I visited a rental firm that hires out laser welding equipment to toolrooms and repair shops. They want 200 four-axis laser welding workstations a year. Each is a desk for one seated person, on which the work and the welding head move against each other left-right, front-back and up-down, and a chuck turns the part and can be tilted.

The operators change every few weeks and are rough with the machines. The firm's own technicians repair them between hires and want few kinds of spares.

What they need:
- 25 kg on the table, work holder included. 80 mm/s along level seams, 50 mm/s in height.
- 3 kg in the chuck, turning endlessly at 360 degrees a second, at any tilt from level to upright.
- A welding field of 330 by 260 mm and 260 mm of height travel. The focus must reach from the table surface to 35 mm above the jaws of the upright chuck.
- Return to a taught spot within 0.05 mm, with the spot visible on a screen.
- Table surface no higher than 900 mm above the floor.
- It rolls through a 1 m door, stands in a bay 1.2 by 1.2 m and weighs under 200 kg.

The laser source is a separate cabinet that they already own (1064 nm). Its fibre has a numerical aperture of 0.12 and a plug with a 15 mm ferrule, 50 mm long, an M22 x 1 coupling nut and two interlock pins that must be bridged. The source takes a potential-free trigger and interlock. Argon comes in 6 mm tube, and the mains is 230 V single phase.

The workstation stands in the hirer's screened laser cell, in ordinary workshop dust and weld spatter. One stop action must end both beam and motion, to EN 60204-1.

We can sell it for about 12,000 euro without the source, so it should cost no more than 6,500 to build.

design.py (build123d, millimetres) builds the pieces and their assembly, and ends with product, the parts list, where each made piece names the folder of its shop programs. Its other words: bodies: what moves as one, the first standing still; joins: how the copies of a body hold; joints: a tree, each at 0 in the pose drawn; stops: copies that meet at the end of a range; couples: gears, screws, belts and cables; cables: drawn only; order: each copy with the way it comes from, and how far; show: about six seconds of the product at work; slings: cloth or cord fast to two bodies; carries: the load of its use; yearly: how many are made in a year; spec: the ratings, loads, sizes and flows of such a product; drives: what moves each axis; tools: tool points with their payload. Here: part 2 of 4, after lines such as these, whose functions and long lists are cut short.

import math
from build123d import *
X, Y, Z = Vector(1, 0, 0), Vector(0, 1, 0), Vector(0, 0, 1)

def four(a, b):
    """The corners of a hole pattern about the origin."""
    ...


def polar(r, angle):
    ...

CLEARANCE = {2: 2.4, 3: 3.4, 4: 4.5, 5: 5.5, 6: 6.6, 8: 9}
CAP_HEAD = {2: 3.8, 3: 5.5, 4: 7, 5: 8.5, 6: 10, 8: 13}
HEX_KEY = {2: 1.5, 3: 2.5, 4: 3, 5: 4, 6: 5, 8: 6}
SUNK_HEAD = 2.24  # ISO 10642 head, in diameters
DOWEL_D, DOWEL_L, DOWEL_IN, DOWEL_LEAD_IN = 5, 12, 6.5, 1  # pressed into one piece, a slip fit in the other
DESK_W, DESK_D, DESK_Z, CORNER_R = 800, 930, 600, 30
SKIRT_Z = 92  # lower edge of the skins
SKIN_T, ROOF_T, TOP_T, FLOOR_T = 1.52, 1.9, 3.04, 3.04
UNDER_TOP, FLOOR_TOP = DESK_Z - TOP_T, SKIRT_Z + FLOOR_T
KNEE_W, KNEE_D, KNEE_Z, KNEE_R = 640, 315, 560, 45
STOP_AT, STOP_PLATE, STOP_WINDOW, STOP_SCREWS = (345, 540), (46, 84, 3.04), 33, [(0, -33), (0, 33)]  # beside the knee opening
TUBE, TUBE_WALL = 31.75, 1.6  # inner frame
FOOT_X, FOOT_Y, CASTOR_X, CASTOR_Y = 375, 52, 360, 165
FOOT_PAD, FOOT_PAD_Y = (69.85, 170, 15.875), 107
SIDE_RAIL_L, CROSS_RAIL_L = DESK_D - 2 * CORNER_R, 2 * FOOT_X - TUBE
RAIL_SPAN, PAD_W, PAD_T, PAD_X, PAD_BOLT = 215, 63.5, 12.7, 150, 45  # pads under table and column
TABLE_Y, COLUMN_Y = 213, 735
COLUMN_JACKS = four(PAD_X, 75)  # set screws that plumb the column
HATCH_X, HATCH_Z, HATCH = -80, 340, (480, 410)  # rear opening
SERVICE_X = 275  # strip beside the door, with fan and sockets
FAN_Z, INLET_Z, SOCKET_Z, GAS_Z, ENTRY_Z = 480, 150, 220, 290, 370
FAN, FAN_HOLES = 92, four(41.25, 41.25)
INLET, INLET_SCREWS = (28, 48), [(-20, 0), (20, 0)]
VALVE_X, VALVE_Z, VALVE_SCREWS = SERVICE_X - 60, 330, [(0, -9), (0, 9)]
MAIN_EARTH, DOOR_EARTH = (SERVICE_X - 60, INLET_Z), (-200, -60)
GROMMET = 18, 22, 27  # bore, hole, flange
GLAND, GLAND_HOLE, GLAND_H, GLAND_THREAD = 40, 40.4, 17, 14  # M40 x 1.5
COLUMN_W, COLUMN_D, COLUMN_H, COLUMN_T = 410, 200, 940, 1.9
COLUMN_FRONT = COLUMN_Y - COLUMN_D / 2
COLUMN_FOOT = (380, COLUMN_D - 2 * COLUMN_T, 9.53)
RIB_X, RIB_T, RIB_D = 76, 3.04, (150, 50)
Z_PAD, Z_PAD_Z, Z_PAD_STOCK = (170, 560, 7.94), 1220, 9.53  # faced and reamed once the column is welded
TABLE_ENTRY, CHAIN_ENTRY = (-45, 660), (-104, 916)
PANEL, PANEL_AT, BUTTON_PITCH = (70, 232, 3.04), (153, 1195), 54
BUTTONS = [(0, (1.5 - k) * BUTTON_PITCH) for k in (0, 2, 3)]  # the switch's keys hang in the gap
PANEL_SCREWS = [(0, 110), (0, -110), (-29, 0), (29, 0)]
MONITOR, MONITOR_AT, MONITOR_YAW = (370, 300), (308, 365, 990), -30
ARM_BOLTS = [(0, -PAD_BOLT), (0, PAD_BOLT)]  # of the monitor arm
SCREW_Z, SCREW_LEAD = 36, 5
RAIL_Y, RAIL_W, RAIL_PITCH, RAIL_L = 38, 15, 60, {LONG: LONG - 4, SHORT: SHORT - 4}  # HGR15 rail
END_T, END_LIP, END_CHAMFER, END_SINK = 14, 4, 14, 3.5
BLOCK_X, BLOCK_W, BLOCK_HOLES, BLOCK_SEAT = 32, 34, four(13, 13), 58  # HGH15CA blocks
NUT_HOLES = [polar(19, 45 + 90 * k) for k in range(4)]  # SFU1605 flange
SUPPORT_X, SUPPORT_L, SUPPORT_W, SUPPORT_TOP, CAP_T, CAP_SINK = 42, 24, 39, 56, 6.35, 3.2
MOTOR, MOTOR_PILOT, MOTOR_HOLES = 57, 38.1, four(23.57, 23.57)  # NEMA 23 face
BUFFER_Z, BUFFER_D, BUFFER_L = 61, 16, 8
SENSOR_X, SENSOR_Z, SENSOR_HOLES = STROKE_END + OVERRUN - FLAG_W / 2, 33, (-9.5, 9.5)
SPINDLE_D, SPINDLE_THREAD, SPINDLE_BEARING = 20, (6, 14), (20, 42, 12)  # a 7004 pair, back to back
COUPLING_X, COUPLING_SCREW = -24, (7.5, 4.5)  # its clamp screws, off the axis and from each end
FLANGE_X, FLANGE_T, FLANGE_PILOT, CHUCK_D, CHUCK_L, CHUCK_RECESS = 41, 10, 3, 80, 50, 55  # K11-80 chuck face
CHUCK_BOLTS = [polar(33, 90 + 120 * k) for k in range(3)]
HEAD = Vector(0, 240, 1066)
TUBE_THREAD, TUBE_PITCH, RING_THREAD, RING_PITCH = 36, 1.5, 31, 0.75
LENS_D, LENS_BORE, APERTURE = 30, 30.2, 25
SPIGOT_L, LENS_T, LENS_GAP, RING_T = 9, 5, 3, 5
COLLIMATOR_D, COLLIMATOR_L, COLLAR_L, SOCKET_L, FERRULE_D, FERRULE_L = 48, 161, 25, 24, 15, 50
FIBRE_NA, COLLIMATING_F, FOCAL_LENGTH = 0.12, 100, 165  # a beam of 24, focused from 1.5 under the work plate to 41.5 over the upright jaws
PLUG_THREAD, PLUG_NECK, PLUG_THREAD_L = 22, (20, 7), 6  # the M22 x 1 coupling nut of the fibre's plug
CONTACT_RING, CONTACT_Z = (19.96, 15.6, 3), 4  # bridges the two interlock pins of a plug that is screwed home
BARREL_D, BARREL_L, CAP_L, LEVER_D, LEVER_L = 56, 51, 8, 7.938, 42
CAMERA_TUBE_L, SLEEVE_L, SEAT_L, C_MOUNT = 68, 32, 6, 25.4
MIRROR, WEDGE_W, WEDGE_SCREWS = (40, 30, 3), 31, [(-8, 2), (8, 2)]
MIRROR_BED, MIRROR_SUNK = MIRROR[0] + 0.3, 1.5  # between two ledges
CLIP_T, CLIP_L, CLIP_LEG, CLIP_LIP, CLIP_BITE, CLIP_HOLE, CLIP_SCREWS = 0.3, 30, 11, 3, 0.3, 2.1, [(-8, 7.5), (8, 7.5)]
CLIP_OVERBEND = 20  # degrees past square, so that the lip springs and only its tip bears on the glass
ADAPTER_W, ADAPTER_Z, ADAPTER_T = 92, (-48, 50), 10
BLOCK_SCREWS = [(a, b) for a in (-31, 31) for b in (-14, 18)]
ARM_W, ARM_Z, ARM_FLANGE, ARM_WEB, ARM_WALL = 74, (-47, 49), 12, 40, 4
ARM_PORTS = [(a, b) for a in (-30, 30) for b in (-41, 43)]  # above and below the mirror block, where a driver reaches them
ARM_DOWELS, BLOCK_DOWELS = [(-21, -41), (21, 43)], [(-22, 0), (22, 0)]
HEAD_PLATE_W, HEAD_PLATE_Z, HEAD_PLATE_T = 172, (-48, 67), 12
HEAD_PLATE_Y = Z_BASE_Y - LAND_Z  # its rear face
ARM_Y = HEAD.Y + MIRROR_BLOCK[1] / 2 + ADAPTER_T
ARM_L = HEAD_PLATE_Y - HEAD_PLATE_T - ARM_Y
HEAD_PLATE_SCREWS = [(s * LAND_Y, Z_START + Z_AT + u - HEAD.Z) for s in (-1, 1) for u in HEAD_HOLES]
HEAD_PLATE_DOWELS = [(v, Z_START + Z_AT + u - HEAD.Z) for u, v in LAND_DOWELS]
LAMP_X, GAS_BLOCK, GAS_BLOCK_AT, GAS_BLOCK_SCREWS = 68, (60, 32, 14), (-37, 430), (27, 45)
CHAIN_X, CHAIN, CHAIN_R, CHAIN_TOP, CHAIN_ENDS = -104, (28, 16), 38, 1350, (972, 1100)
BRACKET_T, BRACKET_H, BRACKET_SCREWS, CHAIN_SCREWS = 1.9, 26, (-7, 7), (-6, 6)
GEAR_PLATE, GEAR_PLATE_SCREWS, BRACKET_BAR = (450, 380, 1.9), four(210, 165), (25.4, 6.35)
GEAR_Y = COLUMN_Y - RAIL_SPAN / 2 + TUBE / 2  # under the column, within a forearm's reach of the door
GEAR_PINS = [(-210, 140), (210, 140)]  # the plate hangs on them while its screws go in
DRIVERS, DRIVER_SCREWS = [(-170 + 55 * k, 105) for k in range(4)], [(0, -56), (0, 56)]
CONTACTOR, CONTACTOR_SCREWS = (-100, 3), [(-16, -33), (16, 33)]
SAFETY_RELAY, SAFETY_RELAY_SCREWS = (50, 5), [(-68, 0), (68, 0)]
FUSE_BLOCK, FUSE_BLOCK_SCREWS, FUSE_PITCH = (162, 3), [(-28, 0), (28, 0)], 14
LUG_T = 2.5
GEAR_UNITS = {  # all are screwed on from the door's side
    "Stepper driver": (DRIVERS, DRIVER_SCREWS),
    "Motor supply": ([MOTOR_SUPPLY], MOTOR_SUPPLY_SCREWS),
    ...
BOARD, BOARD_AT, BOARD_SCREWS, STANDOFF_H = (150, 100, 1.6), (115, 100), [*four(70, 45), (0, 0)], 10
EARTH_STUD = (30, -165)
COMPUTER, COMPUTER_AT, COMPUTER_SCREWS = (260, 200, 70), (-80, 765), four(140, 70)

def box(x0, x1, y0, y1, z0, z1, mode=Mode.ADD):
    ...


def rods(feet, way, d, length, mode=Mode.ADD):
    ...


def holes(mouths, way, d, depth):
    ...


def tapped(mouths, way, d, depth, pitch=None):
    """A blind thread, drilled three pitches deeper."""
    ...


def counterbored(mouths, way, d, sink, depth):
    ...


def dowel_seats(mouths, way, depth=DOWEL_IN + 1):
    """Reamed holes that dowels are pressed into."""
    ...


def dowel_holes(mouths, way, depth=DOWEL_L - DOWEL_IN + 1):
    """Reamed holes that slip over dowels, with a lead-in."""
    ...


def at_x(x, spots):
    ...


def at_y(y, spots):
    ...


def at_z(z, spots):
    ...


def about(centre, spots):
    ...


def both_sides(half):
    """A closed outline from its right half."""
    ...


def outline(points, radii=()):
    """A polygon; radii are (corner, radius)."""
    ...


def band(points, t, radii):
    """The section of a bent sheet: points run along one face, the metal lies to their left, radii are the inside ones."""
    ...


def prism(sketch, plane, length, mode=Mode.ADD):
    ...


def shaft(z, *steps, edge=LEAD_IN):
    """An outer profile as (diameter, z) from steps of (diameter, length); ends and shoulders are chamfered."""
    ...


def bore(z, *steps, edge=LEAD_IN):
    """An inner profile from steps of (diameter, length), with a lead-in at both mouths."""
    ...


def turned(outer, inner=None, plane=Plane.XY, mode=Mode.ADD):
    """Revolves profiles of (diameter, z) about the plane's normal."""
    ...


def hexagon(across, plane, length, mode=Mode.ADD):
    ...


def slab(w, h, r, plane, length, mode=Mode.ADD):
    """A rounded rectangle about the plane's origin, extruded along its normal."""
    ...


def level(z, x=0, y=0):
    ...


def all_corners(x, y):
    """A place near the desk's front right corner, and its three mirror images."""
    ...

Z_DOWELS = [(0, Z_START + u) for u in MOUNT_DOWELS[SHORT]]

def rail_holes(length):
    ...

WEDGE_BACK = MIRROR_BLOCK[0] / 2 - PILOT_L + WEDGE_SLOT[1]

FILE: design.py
def make_mirror_seat():  # y up, z across; the camera looks down through the hole
    slope, top = (MIRROR[2] - MIRROR_SUNK) * math.sqrt(2), 19
    with BuildPart() as part:
        prism(outline([(-16, 16 + slope), (-16, top), (WEDGE_BACK, top), (WEDGE_BACK, -16), (16 + slope, -16)]), level(-WEDGE_W / 2), WEDGE_W)
        with Locations(Rot(0, 0, -45)):
            box(-MIRROR_BED / 2, MIRROR_BED / 2, 0, MIRROR[2], -WEDGE_W / 2, WEDGE_W / 2, Mode.SUBTRACT)
        holes([(0, top, 0)], -Y, 18, 40)
        tapped([(WEDGE_BACK, b, a) for a, b in WEDGE_SCREWS], -X, 4, 12)
        for s in (-1, 1):
            tapped([Vector(a, b, s * WEDGE_W / 2).rotate(Axis.Z, -45) for a, b in CLIP_SCREWS], -s * Z, 2, 3.6)
    return part.part


def make_mirror_clip():  # about the mirror's face; its close holes set how hard the lip presses
    side, heel = WEDGE_W / 2, CLIP_BITE - CLIP_LIP * math.tan(math.radians(CLIP_OVERBEND))
    with BuildPart() as part:
        prism(band([(side, CLIP_LEG), (side, heel), (side - CLIP_LIP, CLIP_BITE)], CLIP_T, [2 * CLIP_T]), Plane.YZ.offset(-CLIP_L / 2), CLIP_L)
        holes(at_y(side, CLIP_SCREWS), Y, CLIP_HOLE, CLIP_T)
    return part.part


# Tubes stand on their shoulder at z = 0, with the thread below it and the lens seat above it.
LENS_ROOM, SOCKET_DEPTH, WINDOW_T, WINDOW_Z = 12, 11.5, 2, 1
SPIGOT = (TUBE_THREAD, SPIGOT_L - 3), (TUBE_THREAD - 1.9, 3)
PAIR_MIDDLE, FIBRE_TIP = LENS_T + LENS_GAP / 2, COLLIMATOR_L + COLLAR_L + SOCKET_L - FERRULE_L
LENS_SEATS = {"collimator tube": FIBRE_TIP - COLLIMATING_F + PAIR_MIDDLE, "focus barrel": 19, "camera tube": 19}
COLLAR_BORE, BARREL_NECK = 30.4, (46, 6, 15)
TUBE_SOCKET = (TUBE_THREAD - TUBE_PITCH, 3), (TUBE_THREAD, SOCKET_DEPTH)
DOVETAIL = [(30, -10), (26, -2.5), (26, 0)]  # the collar's screws centre the socket by it, and draw it onto its face
PLUG_THREAD_Z = SOCKET_L - PLUG_NECK[1] - PLUG_THREAD_L - 1.5, SOCKET_L - PLUG_NECK[1]
PLUG_SOCKET = (20, CONTACT_RING[2]), (PLUG_THREAD - 1, PLUG_THREAD_Z[0] - CONTACT_Z - CONTACT_RING[2]), (PLUG_THREAD, PLUG_THREAD_L + 1.5), (PLUG_THREAD + 0.4, PLUG_NECK[1])


def cell_bore(name, clear_to, *steps):
    """A tube's bore: the ring's thread, the lenses' seat, the clear aperture up to a height, and what follows."""
    seat_z = LENS_SEATS[name]
    return bore(-SPIGOT_L, (RING_THREAD, SPIGOT_L + seat_z - LENS_ROOM), (LENS_BORE, LENS_ROOM), (APERTURE, clear_to - seat_z), *steps)


PROFILES = {
    "collimator tube": (shaft(-SPIGOT_L, *SPIGOT, (COLLIMATOR_D, COLLIMATOR_L), *SPIGOT[::-1], edge=0.7), cell_bore("collimator tube", COLLIMATOR_L + SPIGOT_L)),
    "fibre collar": (shaft(0, (COLLIMATOR_D, COLLAR_L), edge=0.7), bore(0, *TUBE_SOCKET[::-1], (COLLAR_BORE, COLLAR_L - SOCKET_DEPTH - 3))),
    "fibre socket": ([(28, -12), (30, -11), *DOVETAIL, *shaft(0, (40, SOCKET_L), edge=1)], bore(-12, (FERRULE_D, 12 + CONTACT_Z), *PLUG_SOCKET)),
    "contact ring": (shaft(0, (CONTACT_RING[0], CONTACT_RING[2]), edge=0.2), bore(0, CONTACT_RING[1:], edge=0.2)),
    "focus barrel": (shaft(-SPIGOT_L, *SPIGOT, (BARREL_D + 4, BARREL_NECK[1]), (BARREL_D, BARREL_L - BARREL_NECK[1]), edge=0.7), cell_bore("focus barrel", BARREL_L - SOCKET_DEPTH - 3, *TUBE_SOCKET)),
    "window cap": (shaft(-SPIGOT_L, *SPIGOT, (44, CAP_L), edge=0.7), bore(-SPIGOT_L, (APERTURE, SPIGOT_L + WINDOW_Z - 1.2), (29.2, 1.2), (LENS_BORE, WINDOW_T), (RING_THREAD, RING_T))),
    "camera tube": (shaft(-SPIGOT_L, *SPIGOT, (46, 33), (42, CAMERA_TUBE_L - 33), edge=0.7), cell_bore("camera tube", CAMERA_TUBE_L - 30, (32, 30))),
    "camera sleeve": (shaft(-28, (31.96, 28), (44, 19), (40, SLEEVE_L - 19)), bore(-28, (APERTURE, 28 + SLEEVE_L - 12), (30, 12))),
    "camera seat": (shaft(-11, (29.96, 11), (33, SEAT_L), (C_MOUNT - 1.4, 1.5), (C_MOUNT, 3)), bore(-11, (20, 15.5 + SEAT_L), edge=0.3)),  # C mount, 1 inch x 32
    "lens ring": (shaft(0, (RING_THREAD, RING_T)), bore(0, (APERTURE + 1, RING_T), edge=0.3)),
    "lens spacer": (shaft(0, (LENS_D, LENS_GAP), edge=0.3), bore(0, (APERTURE + 1, LENS_GAP), edge=0.3)),
    "barrel lever": (shaft(-10, (6, 8.5), (4.7, 1.5), (LEVER_D, LEVER_L), edge=0.4), None),
}
RING_SLOT = 2.381, 1
COLLAR_SCREWS, COLLAR_SCREW_Z, COLLAR_SCREW_TIP = (75, 195, 315), 18, 14.63
SOCKET_SCREW_Z, LEVER_Z, TUBE_SCREW_Z, SLEEVE_SCREW_Z = 19.5, 23, 47, 27
BARREL_PORTS = [(130, 22), (108, 32)]  # angle and height of two plugged purge ports


def radial(d, angle, z):
    """A mouth on the diameter d, and the way in."""
    return Vector(*polar(d / 2, angle), z), Vector(*polar(-1, angle))


def tube_piece(name, *cross_holes):
    """A turned piece with holes of (outer diameter, angle, z, size), tapped through one wall."""
    with BuildPart() as part:
        turned(*PROFILES[name])
        for outer, angle, z, d in cross_holes:
            mouth, way = radial(outer, angle, z)
            holes([mouth], way, d, outer / 2)
    return part.part


def make_collimator_tube():
    return tube_piece("collimator tube")


def make_fibre_collar():
    return tube_piece("fibre collar", *[(COLLIMATOR_D, angle, COLLAR_SCREW_Z, 4) for angle in COLLAR_SCREWS])


def make_fibre_socket():
    return tube_piece("fibre socket", (40, 0, SOCKET_SCREW_Z, 4))


def make_contact_ring():
    return tube_piece("contact ring")


def make_focus_barrel():
    d, low, high = BARREL_NECK
    with BuildPart() as part:
        add(tube_piece("focus barrel", (BARREL_D, 0, LEVER_Z, 6), *[(BARREL_D, angle, z, 3) for angle, z in BARREL_PORTS]))
        turned([(BARREL_D + 1, low), (BARREL_D + 1, high)], [(d, low), (d, high)], mode=Mode.SUBTRACT)
    return part.part


def make_window_cap():
    return tube_piece("window cap")


def make_camera_tube():
    return tube_piece("camera tube", (42, 0, TUBE_SCREW_Z, 3))


def make_camera_sleeve():
    return tube_piece("camera sleeve", (40, 0, SLEEVE_SCREW_Z, 3))


def make_camera_seat():
    return tube_piece("camera seat")


def make_lens_ring():
    with BuildPart() as part:
        turned(*PROFILES["lens ring"])
        box(-RING_THREAD, RING_THREAD, -RING_SLOT[0] / 2, RING_SLOT[0] / 2, 0, RING_SLOT[1], Mode.SUBTRACT)  # for a lens spanner
    return part.part


def make_lens_spacer():
    return tube_piece("lens spacer")


def make_barrel_lever():
    return tube_piece("barrel lever")


def make_head_adapter():  # y up, z towards the front
    with BuildPart() as part:
        slab(ADAPTER_W, ADAPTER_Z[1] - ADAPTER_Z[0], 2, level(0, y=sum(ADAPTER_Z) / 2), ADAPTER_T)
        counterbored(at_z(ADAPTER_T, ARM_PORTS), -Z, 6, 6.3, ADAPTER_T)
        holes(at_z(0, BLOCK_SCREWS), Z, CLEARANCE[5], ADAPTER_T)
        dowel_holes(at_z(0, ARM_DOWELS), Z)
        dowel_holes(at_z(ADAPTER_T, BLOCK_DOWELS), -Z)
    return part.part


def arm_section():
    """An extruded box with four ribs that carry the screw ports."""
    (low, high), w, web = ARM_Z, ARM_W / 2, ARM_WEB / 2
    half = [(w, low), (w, low + ARM_FLANGE), (web, low + ARM_FLANGE), (web, high - ARM_FLANGE), (w, high - ARM_FLANGE), (w, high)]
    return both_sides(half), [both_sides([(web - ARM_WALL, low + 6), (web - ARM_WALL, high - 6)])]


def make_head_arm():  # y up, z towards the front
    outer, (void,) = arm_section()
    with BuildPart() as part:
        prism(outline(outer), Plane.XY, ARM_L)
        prism(outline(void), Plane.XY, ARM_L, Mode.SUBTRACT)
        for z, way in ((0, Z), (ARM_L, -Z)):
            tapped(at_z(z, ARM_PORTS), way, 6, 18)
            dowel_seats(at_z(z, ARM_DOWELS), way)
        holes([(GAS_BLOCK_AT[0] + a, ARM_Z[1], ARM_Y + ARM_L - GAS_BLOCK_AT[1]) for a in GAS_BLOCK_SCREWS], -Y, 4, 6)
    return part.part


BRACKET_Z = CHAIN_ENDS[1] + 8 - HEAD.Z


def make_head_plate():  # y up, z towards the front
    t = HEAD_PLATE_T
    with BuildPart() as part:
        slab(HEAD_PLATE_W, HEAD_PLATE_Z[1] - HEAD_PLATE_Z[0], 2, level(0, y=sum(HEAD_PLATE_Z) / 2), t)
        counterbored(at_z(t, HEAD_PLATE_SCREWS), -Z, 5, 5.5, t)
        counterbored(at_z(0, ARM_PORTS), Z, 6, 6.3, t)
        dowel_holes(at_z(0, HEAD_PLATE_DOWELS), Z)
        dowel_holes(at_z(t, ARM_DOWELS), -Z)
        tapped([(LAMP_X, HEAD_PLATE_Z[1], t / 2)], -Y, 6, 11)
        tapped([(-HEAD_PLATE_W / 2, BRACKET_Z + b, t / 2) for b in BRACKET_SCREWS], X, 3, 8)
    return part.part


CHAIN_BACK = COLUMN_FRONT - 2 * CHAIN_R - HEAD_PLATE_Y  # the moving end's floor, behind the head plate


def make_chain_bracket():  # from the head plate's left rear edge
    reach = CHAIN_X + HEAD_PLATE_W / 2
    with BuildPart() as part:
        path = [(0, -HEAD_PLATE_T), (0, CHAIN_BACK + BRACKET_T), (reach - CHAIN[0] / 2, CHAIN_BACK + BRACKET_T)]
        prism(band(path, BRACKET_T, [BRACKET_T]), level(-BRACKET_H / 2), BRACKET_H)
        holes([(0, -HEAD_PLATE_T / 2, b) for b in BRACKET_SCREWS], -X, CLEARANCE[3], BRACKET_T)
        holes([(reach + a, CHAIN_BACK, 0) for a in CHAIN_SCREWS], Y, CLEARANCE[3], BRACKET_T)
    return part.part


def make_gas_block():  # about the hose's port; both ports M10 x 1
    w, d, h = GAS_BLOCK
    with BuildPart() as part:
        box(-9, w - 9, -10, d - 10, 0, h)
        tapped([(0, 0, h)], -Z, 10, 6, 1)
        tapped([(0, d - 10, h / 2)], -Y, 10, 7, 1)
        holes([(0, d - 10, h / 2)], -Y, 4, d - 10)
        counterbored([(a, 0, h) for a in GAS_BLOCK_SCREWS], -Z, 4, 4.3, h)
    return part.part


# ======== Standard parts


def shank(d, length, top=0):
    """Profile of a screw's shank, from its tip up."""
    return [(0.8 * d, -length), (d, 0.1 * d - length), (d, top)]


def make_cap_screw(d, length):
    with BuildPart() as part:
        turned([*shank(d, length), (CAP_HEAD[d], 0), (CAP_HEAD[d], 0.9 * d), (CAP_HEAD[d] - 0.2 * d, d)])
        hexagon(HEX_KEY[d], level(0.45 * d), d, Mode.SUBTRACT)
    return part.part


def make_button_screw(d, length):
    with BuildPart() as part:
        turned([*shank(d, length), (1.9 * d, 0), (1.9 * d, 0.08 * d), (1.7 * d, 0.22 * d), (1.3 * d, 0.42 * d), (0.8 * d, 0.55 * d)])
        hexagon(HEX_KEY[d] - 0.5, level(0.2 * d), d, Mode.SUBTRACT)
    return part.part


def make_sunk_screw(d, length):
    with BuildPart() as part:
        turned([*shank(d, length, (1 - SUNK_HEAD) * d / 2), (SUNK_HEAD * d, 0)])
        hexagon(0.6 * d, level(-0.44 * d), d, Mode.SUBTRACT)
    return part.part


def make_set_screw(d, length):
    with BuildPart() as part:
        turned(shank(d, length))
        hexagon(d / 2, level(-0.6 * d), d, Mode.SUBTRACT)
    return part.part


def make_tapping_screw():
    with BuildPart() as part:
        turned([(0.7, -9.5), (3.5, -6.7), (3.5, 0), (6.6, 0), (6.6, 1.7), (4.5, 2.9)])
        box(-1.8, 1.8, -0.4, 0.4, 1.3, 3, Mode.SUBTRACT)
        box(-0.4, 0.4, -1.8, 1.8, 1.3, 3, Mode.SUBTRACT)
    return part.part


def make_nut(d, across, height):
    with BuildPart() as part:
        hexagon(across, Plane.XY, height)
        holes([(0, 0, 0)], Z, d, height)
    return part.part


def make_lock_nut():  # M3, with its nylon ring
    with BuildPart() as part:
        hexagon(5.5, Plane.XY, 2.4)
        turned([(5.2, 2.4), (5.2, 3.5), (4.4, 4)])
        holes([(0, 0, 0)], Z, 3, 4)
    return part.part


def make_e_clip():  # open towards +x
    with BuildPart() as part:
        rods([(0, 0, 0)], Z, 16, 1)
        holes([(0, 0, 0)], Z, 8, 1)
        box(0, 8, -3.5, 3.5, 0, 1, Mode.SUBTRACT)
    return part.part


def make_screw_locknut():
    with BuildPart() as part:
        slab(19, 19, 3, Plane.XY, 8)
        holes([(0, 0, 0)], Z, 12, 8)
        hexagon(1.5, Plane((0, 9.5, 4), z_dir=-Y), 1.5, Mode.SUBTRACT)
    return part.part


def make_spindle_locknut():
    with BuildPart() as part:
        turned([(32, 0), (32, 4), (26, 6)], [(SPINDLE_D, 0), (SPINDLE_D, 6)])
        with Locations((0, 0, 3)), PolarLocations(16, 4):
            Box(4, 4, 6, mode=Mode.SUBTRACT)
    return part.part


def make_ring(outer, inner, height):
    with BuildPart() as part:
        turned(shaft(0, (outer, height), edge=0.3), [(inner, 0), (inner, height)])
    return part.part


def make_inner_ring(d, outer, width):
    with BuildPart() as part:
        turned([(d + 0.32 * (outer - d), 0), (d + 0.32 * (outer - d), width)], [(d, 0), (d, width)])
    return part.part


def make_outer_ring(d, outer, width):
    """With its balls and seals, which lie 0.3 below the faces."""
    race, seal = d + 0.32 * (outer - d) + 0.04, d + 0.7 * (outer - d)
    with BuildPart() as part:
        turned([(outer, 0), (outer, width)], [(seal, 0), (seal, 0.3), (race, 0.3), (race, width - 0.3), (seal, width - 0.3), (seal, width)])
    return part.part


def make_pin(d, length):
    with BuildPart() as part:
        turned(shaft(0, (d, length)))
    return part.part


def make_gland(leads):  # z = 0 on the sheet's outer face; its split insert grips each lead
    with BuildPart() as part:
        turned([(GLAND - 2, -GLAND_THREAD), (GLAND, 1 - GLAND_THREAD), (GLAND, 0), (50, 0), (50, 3)])
        hexagon(42, level(3), GLAND_H - 3)
        holes([(0, 0, 0)], -Z, 32, GLAND_THREAD)
        for d, at in leads.values():
            holes(at_z(0, [at]), Z, d + 0.2, GLAND_H)
    return part.part


def make_grommet():  # z = 0 on the sheet's outer face
    inner, hole, flange = GROMMET
    with BuildPart() as part:
        turned([(hole, -COLUMN_T - 2.5), (flange - 2, -COLUMN_T), (hole, -COLUMN_T), (hole, 0), (flange, 0), (flange - 2, 2.5)], bore(-COLUMN_T - 2.5, (inner, COLUMN_T + 5), edge=1))
    return part.part


def make_o_ring():
    with BuildPart() as part:
        Torus(13.75, 0.75)
    return part.part


# ======== Bought units of the axes


def motor_section(z0, z1):
    """The 57 mm frame, relieved at its corners for the screws."""
    a, b = MOTOR / 2, 19.4
    prism(outline(both_sides([(b - 1, -a), (b, 1 - a), (b, -b), (a - 1, -b), (a, 1 - b), (a, b - 1), (a - 1, b), (b, b), (b, a - 1), (b - 1, a)])), level(z0), z1 - z0)


def make_motor(length):  # face at z = 0, keyed plug on +y
    with BuildPart() as part:
        motor_section(-length, -5)
        slab(MOTOR, MOTOR, 4, level(-5), 5)
        rods([(0, 0, 0)], Z, MOTOR_PILOT, 1.6)
        box(-7, 7, MOTOR / 2, MOTOR / 2 + 5, 2 - length, 13 - length)
        holes(at_z(-5, MOTOR_HOLES), Z, CLEARANCE[4], 5)
        holes([(0, 0, 1.6)], -Z, 8.04, length - 6)
    return part.part


def make_motor_shaft():
    with BuildPart() as part:
        turned(shaft(-45, (8, 69)))
    return part.part


def make_motor_end_bell():
    with BuildPart() as part:
        motor_section(-12, 0)
    return part.part


def make_motor_brake():
    with BuildPart() as part:
        turned(shaft(-30, (48, 6), (54, 24), edge=1))
    return part.part


def make_coupling():  # clamp hubs for 8 and 10 mm, with a helical beam between them
    off, inset = COUPLING_SCREW
    with BuildPart() as part:
        turned([(24, 0), (25, 0.5), (25, 9), (22, 9), (22, 10), (25, 10), (25, 20), (22, 20), (22, 21), (25, 21), (25, 29.5), (24, 30)], [(8, 0), (8, 15), (10, 15), (10, 30)])
        holes([(off, -12, z) for z in (inset, 30 - inset)], Y, 5.5, 7)
    return part.part


SCREW_SHOULDER = SUPPORT_X + SUPPORT_L


def make_ball_screw(length):
    track = [(d, z + dz) for z in range(SCREW_SHOULDER + 8, length - 6, SCREW_LEAD) for d, dz in ((16, 0), (13.4, 1.5), (16, 3))]
    with BuildPart() as part:
        turned([*shaft(16, (10, 14), (12, SCREW_SHOULDER - 30))[:-1], (12, SCREW_SHOULDER), (16, SCREW_SHOULDER), *track, (16, length), (10, length), *shaft(length, (10, 8), (8, 1.05), (10, 1.95), (8, 16), edge=0.2)[2:]])
        box(3.5, 5, -5, 5, length + END_T + 2, length + 30, Mode.SUBTRACT)
    return part.part


def make_ball_nut():  # z = 0 at the flange's seating face
    with BuildPart() as part:
        turned(shaft(-10, (48, 10), (28, 32)), [(16.04, -10), (16.04, 32)])
        for s in (-1, 1):
            box(s * 25 - 5, s * 25 + 5, -25, 25, -10, 0, Mode.SUBTRACT)
        holes(at_z(-10, NUT_HOLES), Z, CLEARANCE[5], 10)
    return part.part


def rail_section(play=0):
    return both_sides([(a + play, b) for a, b in ((7.5, 0), (7.5, 4), (5.5, 6), (5.5, 9), (7.5, 11), (7.5, 13.5), (6, 15 + play))])


def make_rail(length):
    with BuildPart() as part:
        prism(outline(rail_section()), Plane.YZ.offset(-RAIL_L[length] / 2), RAIL_L[length])
        mouths = [(u - length / 2, 0, 15) for u in rail_holes(length)]
        holes(mouths, -Z, CLEARANCE[4], 15)
        holes(mouths, -Z, 7.5, 5.3)
    return part.part


def make_guide_block():
    with BuildPart() as part:
        box(-19.7, 19.7, -BLOCK_W / 2, BLOCK_W / 2, 4.3, 28)
        box(-30.5, 30.5, -16.5, 16.5, 4.3, 27)
        prism(outline(rail_section(0.03)), Plane.YZ.offset(-31), 62, Mode.SUBTRACT)
        holes(at_z(28, BLOCK_HOLES), -Z, 4, 5.5)
    return part.part


def make_buffer():
    with BuildPart() as part:
        turned([*shank(4, 6), (BUFFER_D, 0), (BUFFER_D, BUFFER_L - 0.5), (BUFFER_D - 1, BUFFER_L)])
    return part.part


def make_limit_sensor():  # y out from the wall, the slot upward
    with BuildPart() as part:
        box(-13, 13, 0, 3, -4, 4)
        box(-6.3, 6.3, 0, 14, -10, 7)
        box(-3.5, 3.5, 0, 4.5, 7, 16)
        box(-3.5, 3.5, 9.5, 14, 7, 16)
        holes([(a, 0, 0) for a in SENSOR_HOLES], Y, CLEARANCE[3], 3)
    return part.part


PINION_D, PINION_Z = 21, 20


def make_chuck():  # z = 0 at its back; key sockets at 90, 210 and 330 degrees
    r = CHUCK_D / 2
    with BuildPart() as part:
        turned(shaft(0, (CHUCK_D, CHUCK_L), edge=1.5), [(CHUCK_RECESS, 0), (CHUCK_RECESS, 3.5), (16, 3.5), (16, CHUCK_L)])
        holes(at_z(0, CHUCK_BOLTS), Z, 6, 12)
        for angle in (0, 120, 240):
            with Locations(Rot(0, 0, angle + 90)):
                box(-r - 1, -5, -6, 6, CHUCK_L - 16, CHUCK_L, Mode.SUBTRACT)
                box(-r - 1, -8, -9, 9, CHUCK_L - 10, CHUCK_L - 5, Mode.SUBTRACT)
                holes([(r, 0, PINION_Z)], -X, PINION_D, 14)
    return part.part


def make_chuck_pinion():  # z = 0 at the chuck's rim
    with BuildPart() as part:
        turned(shaft(-14, (PINION_D - 0.04, 13), edge=1))
        box(-4, 4, -4, 4, -11, 0, Mode.SUBTRACT)
    return part.part


def make_chuck_jaw():  # x outward, z = 0 at the chuck's face
    with BuildPart() as part:
        prism(outline([(9, -16), (41, -16), (41, 5), (30, 5), (30, 12), (20, 12), (20, 19), (9, 19)]), Plane.XZ.offset(-5.98), 11.96)
        box(13, 39, -8.9, 8.9, -9.98, -5.02)
        for s in (-1, 1):
            prism(outline([(9, s * 1), (14, s * 6), (9, s * 6)]), level(-16), 35, Mode.SUBTRACT)
        holes([(x, -6, z + dz) for x, z in ((9, 5), (9, 12), (20, 12), (30, 5)) for dz in (2.3, 4.7)], Y, 1.2, 12)  # serrations
    return part.part


# ======== Bought units of the head


def make_lens(front, back):
    """A flat rim round two spherical faces that rise by front and back."""
    r = APERTURE / 2 - 0.5
    with BuildPart() as part:
        with BuildSketch(Plane.XZ):
            with BuildLine():
                Polyline((r, 0), (LENS_D / 2, 0), (LENS_D / 2, LENS_T), (r, LENS_T))
                TangentArc((0, -front), (r, 0), tangent=(1, 0))
                TangentArc((0, LENS_T + back), (r, LENS_T), tangent=(1, 0))
                Line((0, -front), (0, LENS_T + back))
            make_face()
        revolve(axis=Axis.Z)
    return part.part


def make_disc(t):
    with BuildPart() as part:
        rods([(0, 0, 0)], Z, LENS_D, t)
    return part.part

def make_mirror():
    with BuildPart() as part:
        box(-MIRROR[0] / 2, MIRROR[0] / 2, -MIRROR[1] / 2, MIRROR[1] / 2, 0, MIRROR[2])
    return part.part


CAMERA_W, CAMERA_H, CAMERA_SHELL, CAMERA_SOCKETS = 50, 56, (13, 51), (-10, 12)


def make_camera():
    with BuildPart() as part:
        slab(CAMERA_W, CAMERA_W, 3, Plane.XY, CAMERA_SHELL[0])
        chamfer(part.edges().group_by(Axis.Z)[0], 2.5)
        slab(CAMERA_W - 3, CAMERA_W - 3, 1.5, level(CAMERA_SHELL[0]), CAMERA_SHELL[1] - CAMERA_SHELL[0])
        slab(CAMERA_W, CAMERA_W, 3, level(CAMERA_SHELL[1]), CAMERA_H - CAMERA_SHELL[1])
        rods([(x, 0, CAMERA_H) for x in CAMERA_SOCKETS], Z, 8, 10)
        holes([(0, 0, 0)], Z, C_MOUNT, 6)
        holes([(0, 0, 0)], Z, 16, 17.5)
    return part.part


def make_camera_shell():
    with BuildPart() as part:
        slab(CAMERA_W, CAMERA_W, 3, level(CAMERA_SHELL[0]), CAMERA_SHELL[1] - CAMERA_SHELL[0])
        slab(CAMERA_W - 3, CAMERA_W - 3, 1.5, Plane.XY, CAMERA_H, Mode.SUBTRACT)
        holes(at_y(-CAMERA_W / 2, about((0, 32), four(10.5, 14))), Y, 3, 1.2)
    return part.part


def make_video_plug():  # BNC, with a spring relief
    coil = [(d, z + dz) for z in range(22, 42, 3) for d, dz in ((7, 0), (9, 1), (7, 2))]
    with BuildPart() as part:
        turned([*shaft(0, (14, 10), (11, 11))[:-1], (7, 21), *coil, (7, 44)], [(8, 0), (8, 10), (0, 10), (0, 44)])
    return part.part


def make_power_plug():
    with BuildPart() as part:
        turned([*shaft(0, (11, 20))[:-1], (8, 20), (5, 40)], [(8, 0), (8, 10), (0, 10), (0, 40)])
    return part.part


def make_source_plug():  # the fibre's far end, for the laser's cabinet
    with BuildPart() as part:
        turned(shaft(0, (12, 30), (25, 60), (FERRULE_D, 50)))
    return part.part


RELIEF_START, RELIEF_R, RELIEF_ANGLE = 81, 90, 33


def make_fibre_plug():  # z = 0 at its shoulder; the coupling nut is turned through a window; the spiral relief droops towards -x
    neck, pins = PLUG_NECK[1] + PLUG_THREAD_L, SOCKET_L - CONTACT_Z - CONTACT_RING[2]
    nose = (FERRULE_D - 0.03, FERRULE_L - pins + 1), (20, pins - 1 - neck), (PLUG_THREAD, PLUG_THREAD_L), PLUG_NECK
    with BuildPart() as part:
        turned(shaft(-FERRULE_L, *nose, (25, 44), (21, 4), (25, 4), edge=0.3) + [(28, 52), (28, 66), (22, 76), (18, RELIEF_START)])
        rods([(s * 8.8, 0, -pins) for s in (-1, 1)], Z, 1.5, 1.2)  # the interlock's sprung pins, pushed in 1 by the contact ring
        box(-5, 5, -13, -8, 4, 26, Mode.SUBTRACT)
        rods([(0, 0, 8)], Z, 22, 12)
        holes([(*polar(11, angle), 8) for angle in range(250, 291, 10)], Z, 1, 12)
        with BuildLine(Plane.XZ) as droop:
            CenterArc((-RELIEF_R, RELIEF_START), RELIEF_R, 0, RELIEF_ANGLE)
        with BuildSketch(level(RELIEF_START)):
            Circle(5.5)
        sweep(path=droop.line)
        for k in range(1, 8):
            rods([droop.line.edge() @ (k / 7.6)], droop.line.edge() % (k / 7.6), 18 - 0.4 * k, 3.4)
    return part.part


LAMP_FOOT = Vector(LAMP_X, HEAD_PLATE_Y - HEAD_PLATE_T / 2, HEAD.Z + HEAD_PLATE_Z[1])
LAMP_RIB = 4
LAMP_NECK = [(0, 0, 14), (0, 0, 46), (14, -14, 74), (34, -38, 93), (57, -68, 96), (78, -102, 82), (92, -132, 52), (101, -156, 8), (100, -174, -35), (89, -187, -74), (72, -194, -102), (60, -198, -118)]


def make_lamp():
    shade = Plane(LAMP_NECK[-1], z_dir=Vector(LAMP_NECK[-1]) - Vector(LAMP_NECK[-2]))
    with BuildPart() as part:
        with BuildLine() as neck:
            FilletPolyline(*LAMP_NECK, radius=55)
        with BuildSketch(level(LAMP_NECK[0][2])):
            Circle(4.7)
        sweep(path=neck.line)
        way, ribs = neck.wire(), int(neck.wire().length / LAMP_RIB)
        with Locations(*[Plane(way @ (k / ribs), z_dir=way % (k / ribs)) for k in range(1, ribs)]):
            Cylinder(5.3, 0.7 * LAMP_RIB)
        turned([*shank(6, 9), (11.8, 0), (11.8, 16)])
        turned([(14, -2), (15, 18), (21, 19), (21, 30), (24, 31), (37, 66), (41, 67), (45, 95)], [(0, -2), (0, 88), (39, 88), (40, 95)], shade)
        with Locations(*[shade.location * Rot(0, 0, angle) * Pos(15.6, 0, 48.5) * Rot(0, 10.5, 0) for angle in range(0, 360, 20)]):
            Cylinder(1, 32, mode=Mode.SUBTRACT)  # flutes
    return part.part


HOSE_FOOT = Vector(*GAS_BLOCK_AT, HEAD.Z + ARM_Z[1] + GAS_BLOCK[2])
HOSE_PATH = [(0, 0, 9), (-2, 1, 22), (-11, 4, 34), (-27, 8, 40), (-52, 14, 40), (-76, 18, 32), (-104, 20, 16), (-137, 18, -4), (-163, 8, -21), (-178, -18, -43), (-182, -58, -61), (-181, -97, -77), (-175, -124, -95), (-166, -138, -113), (-153, -145, -128), (-141, -147, -133), (-122, -147, -133)]
HOSE_PITCH, HOSE_BALL, HOSE_BORE = 14, 11, 4


def hose_joints():
    """The centres of the balls, one pitch apart along the hose."""
    path = Spline(*HOSE_PATH)
    joints = [path @ 0]
    for point in path.positions([k / 2000 for k in range(2001)]):
        if (point - joints[-1]).length >= HOSE_PITCH:
            joints.append(joints[-1] + (point - joints[-1]).normalized() * HOSE_PITCH)
    return joints


def hose_end(outer, ball_at, d):
    with BuildPart() as part:
        turned(outer)
        with Locations((0, 0, ball_at)):
            Sphere(HOSE_BALL / 2, mode=Mode.ADD if ball_at else Mode.SUBTRACT)
        holes([(0, 0, -10)], Z, d, 60)
    return part.part


def make_hose_foot():
    return hose_end([(9, -5), (10, -4.5), (10, 0), (15, 0), (15, 2.5), (6, 2.5), (6, 6)], HOSE_PATH[0][2], HOSE_BORE)


def make_gas_nozzle():
    return hose_end([(14, -1), (14, 5), (11.5, 7), (11.5, 18), (5.5, 19), (5.5, 39)], 0, 3)


def make_gas_hose():  # its links, as they are bent
    joints = hose_joints()
    with BuildPart() as part:
        for a, b in zip(joints, joints[1:]):
            turned([(14, -2), (16, 0.5), (14, 4), (6.5, HOSE_PITCH - 5), (6.5, HOSE_PITCH - 1)], [(HOSE_BORE + 2, -2), (HOSE_BORE, HOSE_PITCH - 1)], Plane(a, z_dir=b - a))
        with Locations(joints[0]):
            Sphere(HOSE_BALL / 2, mode=Mode.SUBTRACT)
        with Locations(joints[-1]):
            Sphere(HOSE_BALL / 2)
        holes([joints[-1] - (joints[-1] - joints[-2]) / 2], joints[-1] - joints[-2], HOSE_BORE - 0.1, HOSE_PITCH)
    return part.part


def make_push_fitting():  # M10 x 1 to 6 mm tube
    with BuildPart() as part:
        turned([(9, -6), (10, -5.5), (10, 0), (11, 0), (11, 16)], [(4, -6), (4, 16)])
        hexagon(12, Plane.XY, 7)
        holes([(0, 0, 0)], Z, 4, 7)
    return part.part


def make_cable_chain():  # from its fixed end on the column
    w, h = CHAIN
    r, top, end = CHAIN_R + h / 2, CHAIN_TOP - CHAIN_ENDS[0], CHAIN_ENDS[1] - CHAIN_ENDS[0]
    with BuildPart() as part:
        for inset, wide, mode in ((0, w, Mode.ADD), (1.5, w - 5, Mode.SUBTRACT)):
            with BuildSketch(Plane.YZ.offset(-wide / 2)):
                with BuildLine():
                    for side in (r - inset, r - h + inset):
                        Line((side - r, 0), (side - r, top - r))
                        CenterArc((-r, top - r), side, 0, 180)
                        Line((-side - r, top - r), (-side - r, end))
                    Line((-inset, 0), (inset - h, 0))
                    Line((inset - 2 * r, end), (h - inset - 2 * r, end))
                make_face()
            extrude(amount=wide, dir=X, mode=mode)
        gaps = [Pos(0, -h / 2, z) for z in range(30, top - int(r), 20)] + [Pos(0, h / 2 - 2 * r, z) for z in range(end + 24, top - int(r), 20)]
        gaps += [Pos(0, -r, top - r) * Rot(angle, 0, 0) * Pos(0, CHAIN_R, 0) for angle in range(15, 180, 30)]
        with Locations(*gaps):
            Box(w - 5, h + 2, 6, mode=Mode.SUBTRACT)
        for y, z in ((-h, 0), (-2 * r, end)):
            box(2.5 - w / 2, w / 2 - 2.5, y, y + 2, z, z + 16, Mode.SUBTRACT)
            holes([(a, y + h, z + 8) for a in CHAIN_SCREWS], -Y, 4, 2)
    return part.part


# ======== Bought units of desk and column


def make_levelling_pad():
    with BuildPart() as part:
        turned([(98, 0), (100, 2), (100, 7), (94, 11), (44, 23), (40, 28)], [(0, 0), (0, 15), (16, 15), (16, 28)])
        holes([(s * 33, 0, 28) for s in (-1, 1)], -Z, 21, 15)
        holes([(s * 33, 0, 0) for s in (-1, 1)], Z, 9, 15)
    return part.part


def make_levelling_stem():
    with BuildPart() as part:
        turned(shaft(15, (16, 13), (30, 4), (16, 95)))
        hexagon(24, level(32), 10)
    return part.part


CASTOR_TRAIL, WHEEL_D = 20, 64


def make_castor_fork():
    axle = CASTOR_TRAIL, WHEEL_D / 2
    with BuildPart() as part:
        turned(shaft(72, (50, 13), (19, SKIRT_Z - 85), (12, 16)))
        for y in (-15, 17.5):
            prism(outline([(-17, 74), (-12, 60), (axle[0] - 8, 24), (axle[0] + 9, 24), (axle[0] + 12, 40), (17, 74)]), Plane.XZ.offset(-y), 2.5)
        rods([(axle[0], -19, axle[1])], Y, 8, 44)
        hexagon(13, Plane.XZ.offset(-23).shift_origin((axle[0], 23, axle[1])), 5.5)
    return part.part


def make_castor_wheel():
    with BuildPart() as part:
        turned(shaft(-14.9, (WHEEL_D, 29.8), edge=3), [(8.04, -14.9), (8.04, 14.9)])
    return part.part


def make_dust_cap():
    with BuildPart() as part:
        turned([(15, 0), (15, 5), (19, 12)], [(0, 0), (0, 2), (13, 2), (16, 12)])
    return part.part


MONITOR_BACK, VESA = 48, four(50, 50)  # VESA 100


def make_monitor():
    w, h = MONITOR
    with BuildPart() as part:
        slab(w, h, 9, level(-18), 18)
        with BuildSketch(level(-18)):
            RectangleRounded(w - 50, h - 50, 25)
        with BuildSketch(level(-MONITOR_BACK)):
            RectangleRounded(w - 110, h - 100, 20)
        loft()
        box(13 - w / 2, w / 2 - 13, 15 - h / 2, h / 2 - 13, -2.5, 0, Mode.SUBTRACT)
        rods([(w / 2 - 11, 8 - h / 2, 0)], Z, 8, 1)
        holes(at_z(-MONITOR_BACK, VESA), Z, 4, 9)
    return part.part


MONITOR_PLACE = Pos(MONITOR_AT) * Rot(90, 0, 0) * Rot(0, MONITOR_YAW, 0)
ARM_ROOT = Vector(COLUMN_W / 2, COLUMN_Y, MONITOR_AT[2])


def make_monitor_arm():  # from the column's side
    back = Plane(Pos(-ARM_ROOT) * MONITOR_PLACE).offset(-MONITOR_BACK - 3)
    knuckles = [Vector(28, 0), Vector(170, -120), back.origin - back.z_dir * 30]
    with BuildPart() as part:
        slab(50, 120, 8, Plane.YZ, 5)
        slab(116, 116, 8, back, 3)
        for a, b in zip([Vector(3, 0), *knuckles], [*knuckles, back.origin]):
            slab(30, 20, 3, Plane(a, x_dir=Z, z_dir=b - a), (b - a).length)
        rods([k - 22 * Z for k in knuckles], Z, 34, 44)
        holes(at_x(0, ARM_BOLTS), X, CLEARANCE[8], 5)
        holes([back.from_local_coords(p) for p in VESA], back.z_dir, CLEARANCE[4], 3)
    return part.part


def make_button_body():  # M22 x 1 through the panel
    with BuildPart() as part:
        turned([(19, -40), (19, -12), (22, -12), (22, 0), (30, 0), (30, 2), (26, 5)], [(0, -40), (0, 1), (23, 1), (23, 5)])
    return part.part


def make_button_cap():
    with BuildPart() as part:
        turned(shaft(1, (22.96, 4.5), edge=0.8))
    return part.part


def make_mushroom_head():
    with BuildPart() as part:
        turned([(22.96, 1), (22.96, 14), (38, 16), (40, 18), (40, 24), (32, 28)])
    return part.part


def make_key_switch():
    with BuildPart() as part:
        turned([(19, -40), (19, -12), (22, -12), (22, 0), (24, 0), (24, 7), (21, 10)])
        slab(2, 7, 0.9, level(10), 8)
        rods([(-1, 0, 25)], X, 20, 2)
        with Locations((0, -15, 27)):
            Torus(8.5, 0.6)
        slab(2, 18, 0.9, level(20, y=-31), 14)
        slab(2, 26, 0.9, level(24, y=-50), 6)
    return part.part


# ======== Bought units inside the desk


def make_driver():
    with BuildPart() as part:
        box(-17, 17, -59, 59, 0, LUG_T)
        box(-17, 17, -50, 50, 0, 75)
        box(-5, 5, -46, -8, 75, 85)
        box(-5, 5, 14, 46, 75, 85)
        with Locations((-15, 0, 40)), GridLocations(0, 10, 1, 9):
            Box(6, 5, 70, mode=Mode.SUBTRACT)
        holes(at_z(0, DRIVER_SCREWS), Z, 4, LUG_T)
    return part.part


def lugs(screws):
    with Locations(*screws):
        Box(14, 14, LUG_T, align=(Align.CENTER, Align.CENTER, Align.MIN))
    holes(at_z(0, screws), Z, 4, LUG_T)


def make_supply(w, h, high, screws):
    with BuildPart() as part:
        box(-w / 2, w / 2, -h / 2, h / 2, 0, high)
        box(-w / 2, w / 2, h / 2 - 14, h / 2, high - 8, high, Mode.SUBTRACT)
        box(-45, 45, h / 2 - 13, h / 2 - 1, high - 8, high)
        lugs(screws)
    return part.part


def make_contactor():
    with BuildPart() as part:
        box(-22, 22, -38, 38, 0, LUG_T)
        box(-22, 22, -28, 28, 0, 62)
        box(-22, 22, -12, 12, 62, 80)
        holes(at_z(0, CONTACTOR_SCREWS), Z, 4, LUG_T)
    return part.part


def make_safety_relay():  # its terminals lie on the two shoulders
    with BuildPart() as part:
        box(-62, 62, -11.25, 11.25, 0, 85)
        box(-35, 35, -11.25, 11.25, 85, 109)
        lugs(SAFETY_RELAY_SCREWS)
    return part.part


def make_fuse_block():  # one way in and three out, each through a 5 x 20 fuse in a lift-out holder
    with BuildPart() as part:
        box(-22, 22, -25, 25, 0, 18)
        with Locations((0, 0, 23)), GridLocations(FUSE_PITCH, 0, 3, 1):
            Box(9, 26, 10)
        lugs(FUSE_BLOCK_SCREWS)
    return part.part


def make_computer():
    w, d, h = COMPUTER
    with BuildPart() as part:
        box(-w / 2 - 18, w / 2 + 18, -d / 2, d / 2, 0, 2)
        box(-w / 2, w / 2, -d / 2, d / 2, 0, h)
        with Locations((0, 0, h)), GridLocations(16, 0, 15, 1):
            Box(10, d, 20, mode=Mode.SUBTRACT)
        with Locations((0, d / 2 + 6, 30)), GridLocations(36, 0, 7, 1):
            Box(28, 12, 14)
        holes(at_z(0, COMPUTER_SCREWS), Z, CLEARANCE[3], 2)
    return part.part


def make_fan():
    with BuildPart() as part:
        slab(FAN, FAN, 6, Plane.XY, 25)
        holes([(0, 0, 0)], Z, FAN - 4, 25)
        rods([(0, 0, 3)], Z, 36, 22)
        with Locations((0, 0, 23.5)), PolarLocations(30, 4, 45):
            Box(32, 4, 3)
        with Locations((0, 0, 12)), PolarLocations(29, 7):
            Box(26, 20, 1.2, rotation=(40, 0, 0))
        holes(at_z(0, FAN_HOLES), Z, 4, 12)
    return part.part


def make_mains_inlet():  # IEC C14, with switch, fuse and filter
    with BuildPart() as part:
        slab(50, INLET[1] + 6, 4, Plane.XY, 3)
        slab(INLET[0] - 0.5, INLET[1] - 0.5, 2, level(-45), 45)
        box(-12, 12, -21, -4, -14, 3, Mode.SUBTRACT)
        box(-9, 9, 8, 20, 3, 7)
        holes(at_z(0, INLET_SCREWS), Z, 4, 3)
    return part.part


def make_panel_socket(thread, flange, through):
    with BuildPart() as part:
        turned(shaft(-14, (thread, 14), (flange, 3), (thread - 1, 9)), [(through, -14), (through, 12)] if through else [(0, -14), (0, 2), (thread - 4, 2), (thread - 4, 12)])
    return part.part


def make_gas_valve():  # its ports along x
    with BuildPart() as part:
        box(-12, 12, -15, 15, 0, 36)
        rods([(0, 0, 36)], Z, 26, 36)
        rods([(-24, 0, 24)], X, 11, 48)
        holes([(-24, 0, 24)], X, 4, 48)
        holes(at_z(0, VALVE_SCREWS), Z, 4, 10)
    return part.part


def make_earth_stud():
    with BuildPart() as part:
        turned([(6, 0), (6, 15.4), (4.8, 16)])
    return part.part


# ======== Where each copy sits, on which body, and in which order it goes in
# Set screws, and all screws in the moving axes, go in with medium thread locker.

PLACES, BODIES, JOINS, COUPLES, STOPS, DRIVES, JOINTS = {}, {"frame": []}, [], [], [], [], []
HERE, FORWARD, REARWARD, ALONG = Location(), Rot(90, 0, 0), Plane((0, 0, 0), x_dir=-X, z_dir=Y).location, Rot(0, 90, 0)


def turn(place, way):
    """A direction of place's own, in the product's frame."""
    return (place * Pos(way)).position - place.position


def listed(vector):
    return [round(v, 3) + 0 for v in Vector(vector)]


def copies(piece, body, *places):
    known = PLACES.setdefault(piece, [])
    names = [f"{piece}-{len(known) + k}" for k in range(1, len(places) + 1)]
    known.extend(places)
    BODIES.setdefault(body, []).extend(names)
    return names


def put(steps, names, way=None, travel=0, **more):
    steps.append({"put": names, **({"from": listed(way), "travel": travel} if way is not None else {}), **more})
    return names


def fit(steps, piece, body, place, way=None, travel=0, **more):
    """Puts in one copy, or a list of them, and gives their names."""
    names = put(steps, copies(piece, body, *(place if isinstance(place, list) else [place])), way, travel, **more)
    return names if isinstance(place, list) else names[0]


def fit_group(steps, name, inner, way=None, travel=0, **more):
    steps.append({"group": name, "steps": inner})
    put(steps, ["@" + name], way, travel, **more)


def fasten(steps, piece, body, place, mouths, out, *path):
    """Screws or nuts that bear at mouths, given in place's frame, and come from out, or along a path."""
    places = [place * Plane(mouth, z_dir=out).location for mouth in mouths]
    if path:
        return fit(steps, piece, body, places, path=[listed(move) for move in path])
    return fit(steps, piece, body, places, turn(place, out), 12 + (float(piece.rpartition("x")[2]) if "screw" in piece else 16))


def join(how, one, *others):
    JOINS.extend([one, other, how] for other in others)


def fit_bearing(steps, size, fixed, turning, place, way, travel):
    return put(steps, copies(f"{size} outer ring", fixed, place) + copies(f"{size} inner ring", turning, place), way, travel)


def fit_dowels(steps, host, body, place, mouths, out, deep=DOWEL_IN):
    """Dowels pressed into host at mouths, given in place's frame."""
    places = [place * Plane(Vector(mouth) - out * deep, z_dir=out).location for mouth in mouths]
    join("press", host, *fit(steps, "Dowel", body, places, turn(place, out), 20))


def fit_earth(steps, sheet, place, t, *path):
    """A stud clinched through a sheet, on a patch that is masked from the paint, with washer and nut."""
    way = turn(place, Z)
    join("press", sheet, fit(steps, "Earth stud", "frame", place, -way, 25))
    for piece, z in (("Toothed washer", t), ("Nut M6", t + 0.7)):
        fasten(steps, piece, "frame", place, [(0, 0, z)], Z, *path)


def build_desk(steps):
    floor = fit(steps, "Desk floor", "frame", Pos(0, 0, SKIRT_Z))
    middle = FLOOR_TOP + FOOT_PAD[2] / 2
    flips = (Rot(0, 180, 0), Rot(0, 0, 180), HERE, Rot(180, 0, 0))
    pads = fit(steps, "Foot pad", "frame", [Pos(x, y, middle) * flip * Pos(0, 0, -FOOT_PAD[2] / 2) for (x, y), flip in zip(all_corners(CASTOR_X, FOOT_PAD_Y), flips)], Z, 30)
    posts = fit(steps, "Post", "frame", [Pos(x, y, FLOOR_TOP + FOOT_PAD[2]) for x, y in all_corners(FOOT_X, FOOT_Y)], Z, 30)
    bars = fit(steps, "Plate bar", "frame", [Pos(HATCH_X + a, GEAR_Y - BRACKET_BAR[1] / 2, FLOOR_TOP) for a, _ in GEAR_PLATE_SCREWS[::2]], Z, 30)
    z = UNDER_TOP - TUBE / 2
    sides = fit(steps, "Side rail", "frame", [Pos(s * FOOT_X, CORNER_R, z) * Rot(-90, 0, 0) for s in (-1, 1)], Z, 50)
    cross = fit(steps, "Cross rail", "frame", [Pos(-CROSS_RAIL_L / 2, y + s * RAIL_SPAN / 2, z) * ALONG for y in (TABLE_Y, COLUMN_Y) for s in (-1, 1)], Z, 50)
    bolting = fit(steps, "Bolting pad", "frame", [Pos(s * PAD_X, y, UNDER_TOP - PAD_T) for y in (TABLE_Y, COLUMN_Y) for s in (-1, 1)], Z, 30)
    wall = fit(steps, "Knee wall", "frame", Pos(0, 0, SKIRT_Z), -Y, 340)
    roof = fit(steps, "Knee roof", "frame", Pos(0, 0, KNEE_Z), -Y, 340)
    front = fit(steps, "Front skin", "frame", HERE, -Y, 480)
    rear = fit(steps, "Rear skin", "frame", Pos(0, DESK_D, 0) * Rot(0, 0, 180), Y, 480)
    top = fit(steps, "Desk top", "frame", Pos(0, 0, UNDER_TOP), Z, 30)
    join("weld", floor, *pads, *bars, wall, front, rear)  # MIG
    for k in range(4):
        join("weld", posts[k], pads[k], sides[k // 2])
        join("weld", cross[k], *sides, *bolting[k // 2 * 2 :][:2])
    join("weld", cross[2], *bars)
    join("weld", wall, roof, front)
    join("weld", front, roof, rear)
    join("weld", top, front, rear, *sides, *cross)

    for (x, y), (cx, cy), angle, swivel in zip(all_corners(FOOT_X, FOOT_Y), all_corners(CASTOR_X, CASTOR_Y), (-40, 40, -25, 25), (-55, -90, 90, -90)):
        place, foot = Pos(cx, cy, 0) * Rot(0, 0, swivel), []
        put(steps, copies("Castor fork", "frame", place) + copies("Castor wheel", "frame", place * Pos(CASTOR_TRAIL, 0, WHEEL_D / 2) * FORWARD), -Z, 30)
        put(foot, copies("Levelling pad", "frame", Pos(x, y, 0) * Rot(0, 0, angle)) + copies("Levelling stem", "frame", Pos(x, y, 0)))
        fit(foot, "Thin nut M16", "frame", Pos(x, y, SKIRT_Z - 8), Z, 60)
        fit_group(steps, f"foot {angle}", foot, -Z, 50)


GEAR = Pos(HATCH_X, GEAR_Y, HATCH_Z) * REARWARD
GEAR_FACE = GEAR * Pos(0, 0, GEAR_PLATE[2])
REAR = Pos(0, DESK_D, 0)
REAR_DOOR = REAR * Pos(HATCH_X, 0, HATCH_Z) * REARWARD
MAIN_STUD, DOOR_STUD = REAR * FORWARD * Pos(*MAIN_EARTH), REAR_DOOR * Pos(*DOOR_EARTH, SKIN_T) * Rot(180, 0, 0)


def build_electrics(steps):
    gear, t = [], GEAR_PLATE[2]
    plate = fit(gear, "Gear plate", "frame", GEAR)
    join("press", plate, *fit(gear, "Standoff", "frame", [GEAR * Pos(*p) for p in about(BOARD_AT, BOARD_SCREWS)], -Y, 20))
    fit_earth(gear, plate, GEAR * Pos(*EARTH_STUD), t)
    for piece, (places, screws) in GEAR_UNITS.items():
        fit(gear, piece, "frame", [GEAR_FACE * Pos(*at) for at in places], Y, 30)
        fasten(gear, "Tapping screw 3.5x9.5", "frame", GEAR_FACE, at_z(LUG_T, [p for at in places for p in about(at, screws)]), Z)
    fit(gear, "Interface board", "frame", GEAR * Pos(*BOARD_AT, STANDOFF_H), Y, 30)
    fasten(gear, "Button screw M3x6", "frame", GEAR, at_z(STANDOFF_H + BOARD[2], about(BOARD_AT, BOARD_SCREWS)), Z)
    for bar, pin in zip(("Plate bar-1", "Plate bar-2"), GEAR_PINS[::-1]):
        fit_dowels(steps, bar, "frame", GEAR, at_z(0, [pin]), Z, BRACKET_BAR[1])
    fit_group(steps, "gear plate", gear, Y, 320)
    fasten(steps, "Cap screw M6x8", "frame", GEAR, at_z(t, GEAR_PLATE_SCREWS), Z)

    fit(steps, "Computer", "frame", Pos(*COMPUTER_AT, FLOOR_TOP), path=[[0, 30, 0], [0, 0, 80], [0, 280, 0]])
    fasten(steps, "Button screw M3x5", "frame", HERE, at_z(FLOOR_TOP + 2, about(COMPUTER_AT, COMPUTER_SCREWS)), Z, 100 * Z, 340 * Y)
    inside = Pos(0, DESK_D - SKIN_T, 0)
    for piece, nut, z in (("Laser socket", "Thin nut M16x1", SOCKET_Z), ("Gas inlet", "Thin nut M12x1", GAS_Z), ("Rear gland", "Gland nut", ENTRY_Z)):
        fit(steps, piece, "frame", REAR * Pos(SERVICE_X, 0, z) * REARWARD, Y, 30)
        fasten(steps, nut, "frame", inside, [(SERVICE_X, 0, z)], -Y, -30 * Y, -SERVICE_X * X, 60 * Y)
    for piece, x, z, screws in (("Fan", SERVICE_X, FAN_Z, FAN_HOLES), ("Gas valve", VALVE_X, VALVE_Z, VALVE_SCREWS)):
        fit(steps, piece, "frame", inside * Pos(x, 0, z) * FORWARD, path=[[0, -30, 0], [-x, 0, 0], [0, 140, 0]])
        fasten(steps, "Button screw M4x10", "frame", REAR, at_y(0, about((x, z), screws)), Y)
    fit(steps, "Mains inlet", "frame", REAR * Pos(SERVICE_X, 0, INLET_Z) * REARWARD, Y, 60)
    fasten(steps, "Tapping screw 3.5x9.5", "frame", REAR, at_y(3, about((SERVICE_X, INLET_Z), INLET_SCREWS)), Y)
    fit_earth(steps, "Rear skin-1", MAIN_STUD, SKIN_T, -30 * Y, 50 * Z, -MAIN_EARTH[0] * X, 60 * Y)

    stop, place = [], Pos(STOP_AT[0], 0, STOP_AT[1]) * FORWARD
    fit(stop, "Stop plate", "frame", place)
    put(stop, [name for part in ("Stop button", "Stop button cap") for name in copies(part, "frame", place * Pos(0, 0, STOP_PLATE[2]))], -Y, 60)
    fit(stop, "Button nut", "frame", place * Pos(0, 0, -4), Y, 50)
    fit_group(steps, "stop", stop, -Y, 60)
    fasten(steps, "Tapping screw 3.5x9.5", "frame", place, at_z(STOP_PLATE[2], STOP_SCREWS), Z)


FACE = Pos(0, COLUMN_FRONT, 0) * FORWARD  # the column's face: x across, y up


def build_column(steps):
    column, base = [], Pos(0, COLUMN_Y, DESK_Z)
    foot = fit(column, "Column foot", "frame", base)
    front = fit(column, "Column front", "frame", FACE * Pos(0, 0, -COLUMN_T), -Y, 30)
    ribs = fit(column, "Column rib", "frame", [Plane.YZ.offset(s * RIB_X - RIB_T / 2).location * Pos(COLUMN_FRONT + COLUMN_T, DESK_Z + COLUMN_FOOT[2]) for s in (-1, 1)], Y, 220)
    pad = fit(column, "Slide pad", "frame", FACE * Pos(0, Z_PAD_Z), -Y, 30)
    sides = fit(column, "Column left side", "frame", base * Rot(0, 0, 180), Y, 220), fit(column, "Column right side", "frame", base, Y, 220)
    join("weld", sides[1], fit(column, "Bolting pad", "frame", Plane(ARM_ROOT - X * COLUMN_T, x_dir=-Y, z_dir=-X).location, -X, 20))
    rear = fit(column, "Column rear", "frame", FACE * Pos(0, 0, -COLUMN_D), Y, 30)
    cap = fit(column, "Column cap", "frame", base * Pos(0, 0, COLUMN_H - COLUMN_T), Z, 30)
    join("weld", front, foot, *ribs, pad, *sides, cap)
    join("weld", rear, foot, *sides, cap)
    join("weld", foot, *ribs)
    join("weld", cap, *sides)
    fit_group(steps, "column", column, Z, 50)
    for s in (-1, 1):
        fasten(steps, "Cap screw M8x25", "frame", base, [(s * PAD_X, y, COLUMN_FOOT[2]) for y in (-PAD_BOLT, PAD_BOLT)], Z, 90 * Z, -40 * s * X, 180 * Y)
        fasten(steps, "Set screw M8x16", "frame", base, [(x, y, 16) for x, y in COLUMN_JACKS if s * x > 0], Z, 90 * Z, -40 * s * X, 210 * Y)
    fit_dowels(steps, pad, "frame", FACE, at_z(Z_PAD[2], Z_DOWELS), Z)
    fit(steps, "Table gland", "frame", FACE * Pos(*TABLE_ENTRY), -Y, 20)
    fasten(steps, "Gland nut", "frame", FACE, at_z(-COLUMN_T, [TABLE_ENTRY]), -Z, 30 * Y, 60 * Z, 200 * Y)
    join("snap", front, fit(steps, "Grommet", "frame", FACE * Pos(*CHAIN_ENTRY), -Y, 20))

    panel, place = [], FACE * Pos(*PANEL_AT)
    fit(panel, "Button panel", "frame", place)
    for at, parts in zip(BUTTONS[::-1], (("Start button", "Start button cap"), ("Laser button", "Laser button cap"), ("Key switch", "Key switch ring"))):
        put(panel, [name for part in parts for name in copies(part, "frame", place * Pos(*at, PANEL[2]))], -Y, 60)
    fit(panel, "Button nut", "frame", [place * Pos(*at, -4) for at in BUTTONS], Y, 50)
    fit_group(steps, "button panel", panel, -Y, 60)
    fasten(steps, "Tapping screw 3.5x9.5", "frame", place, at_z(PANEL[2], PANEL_SCREWS), Z)
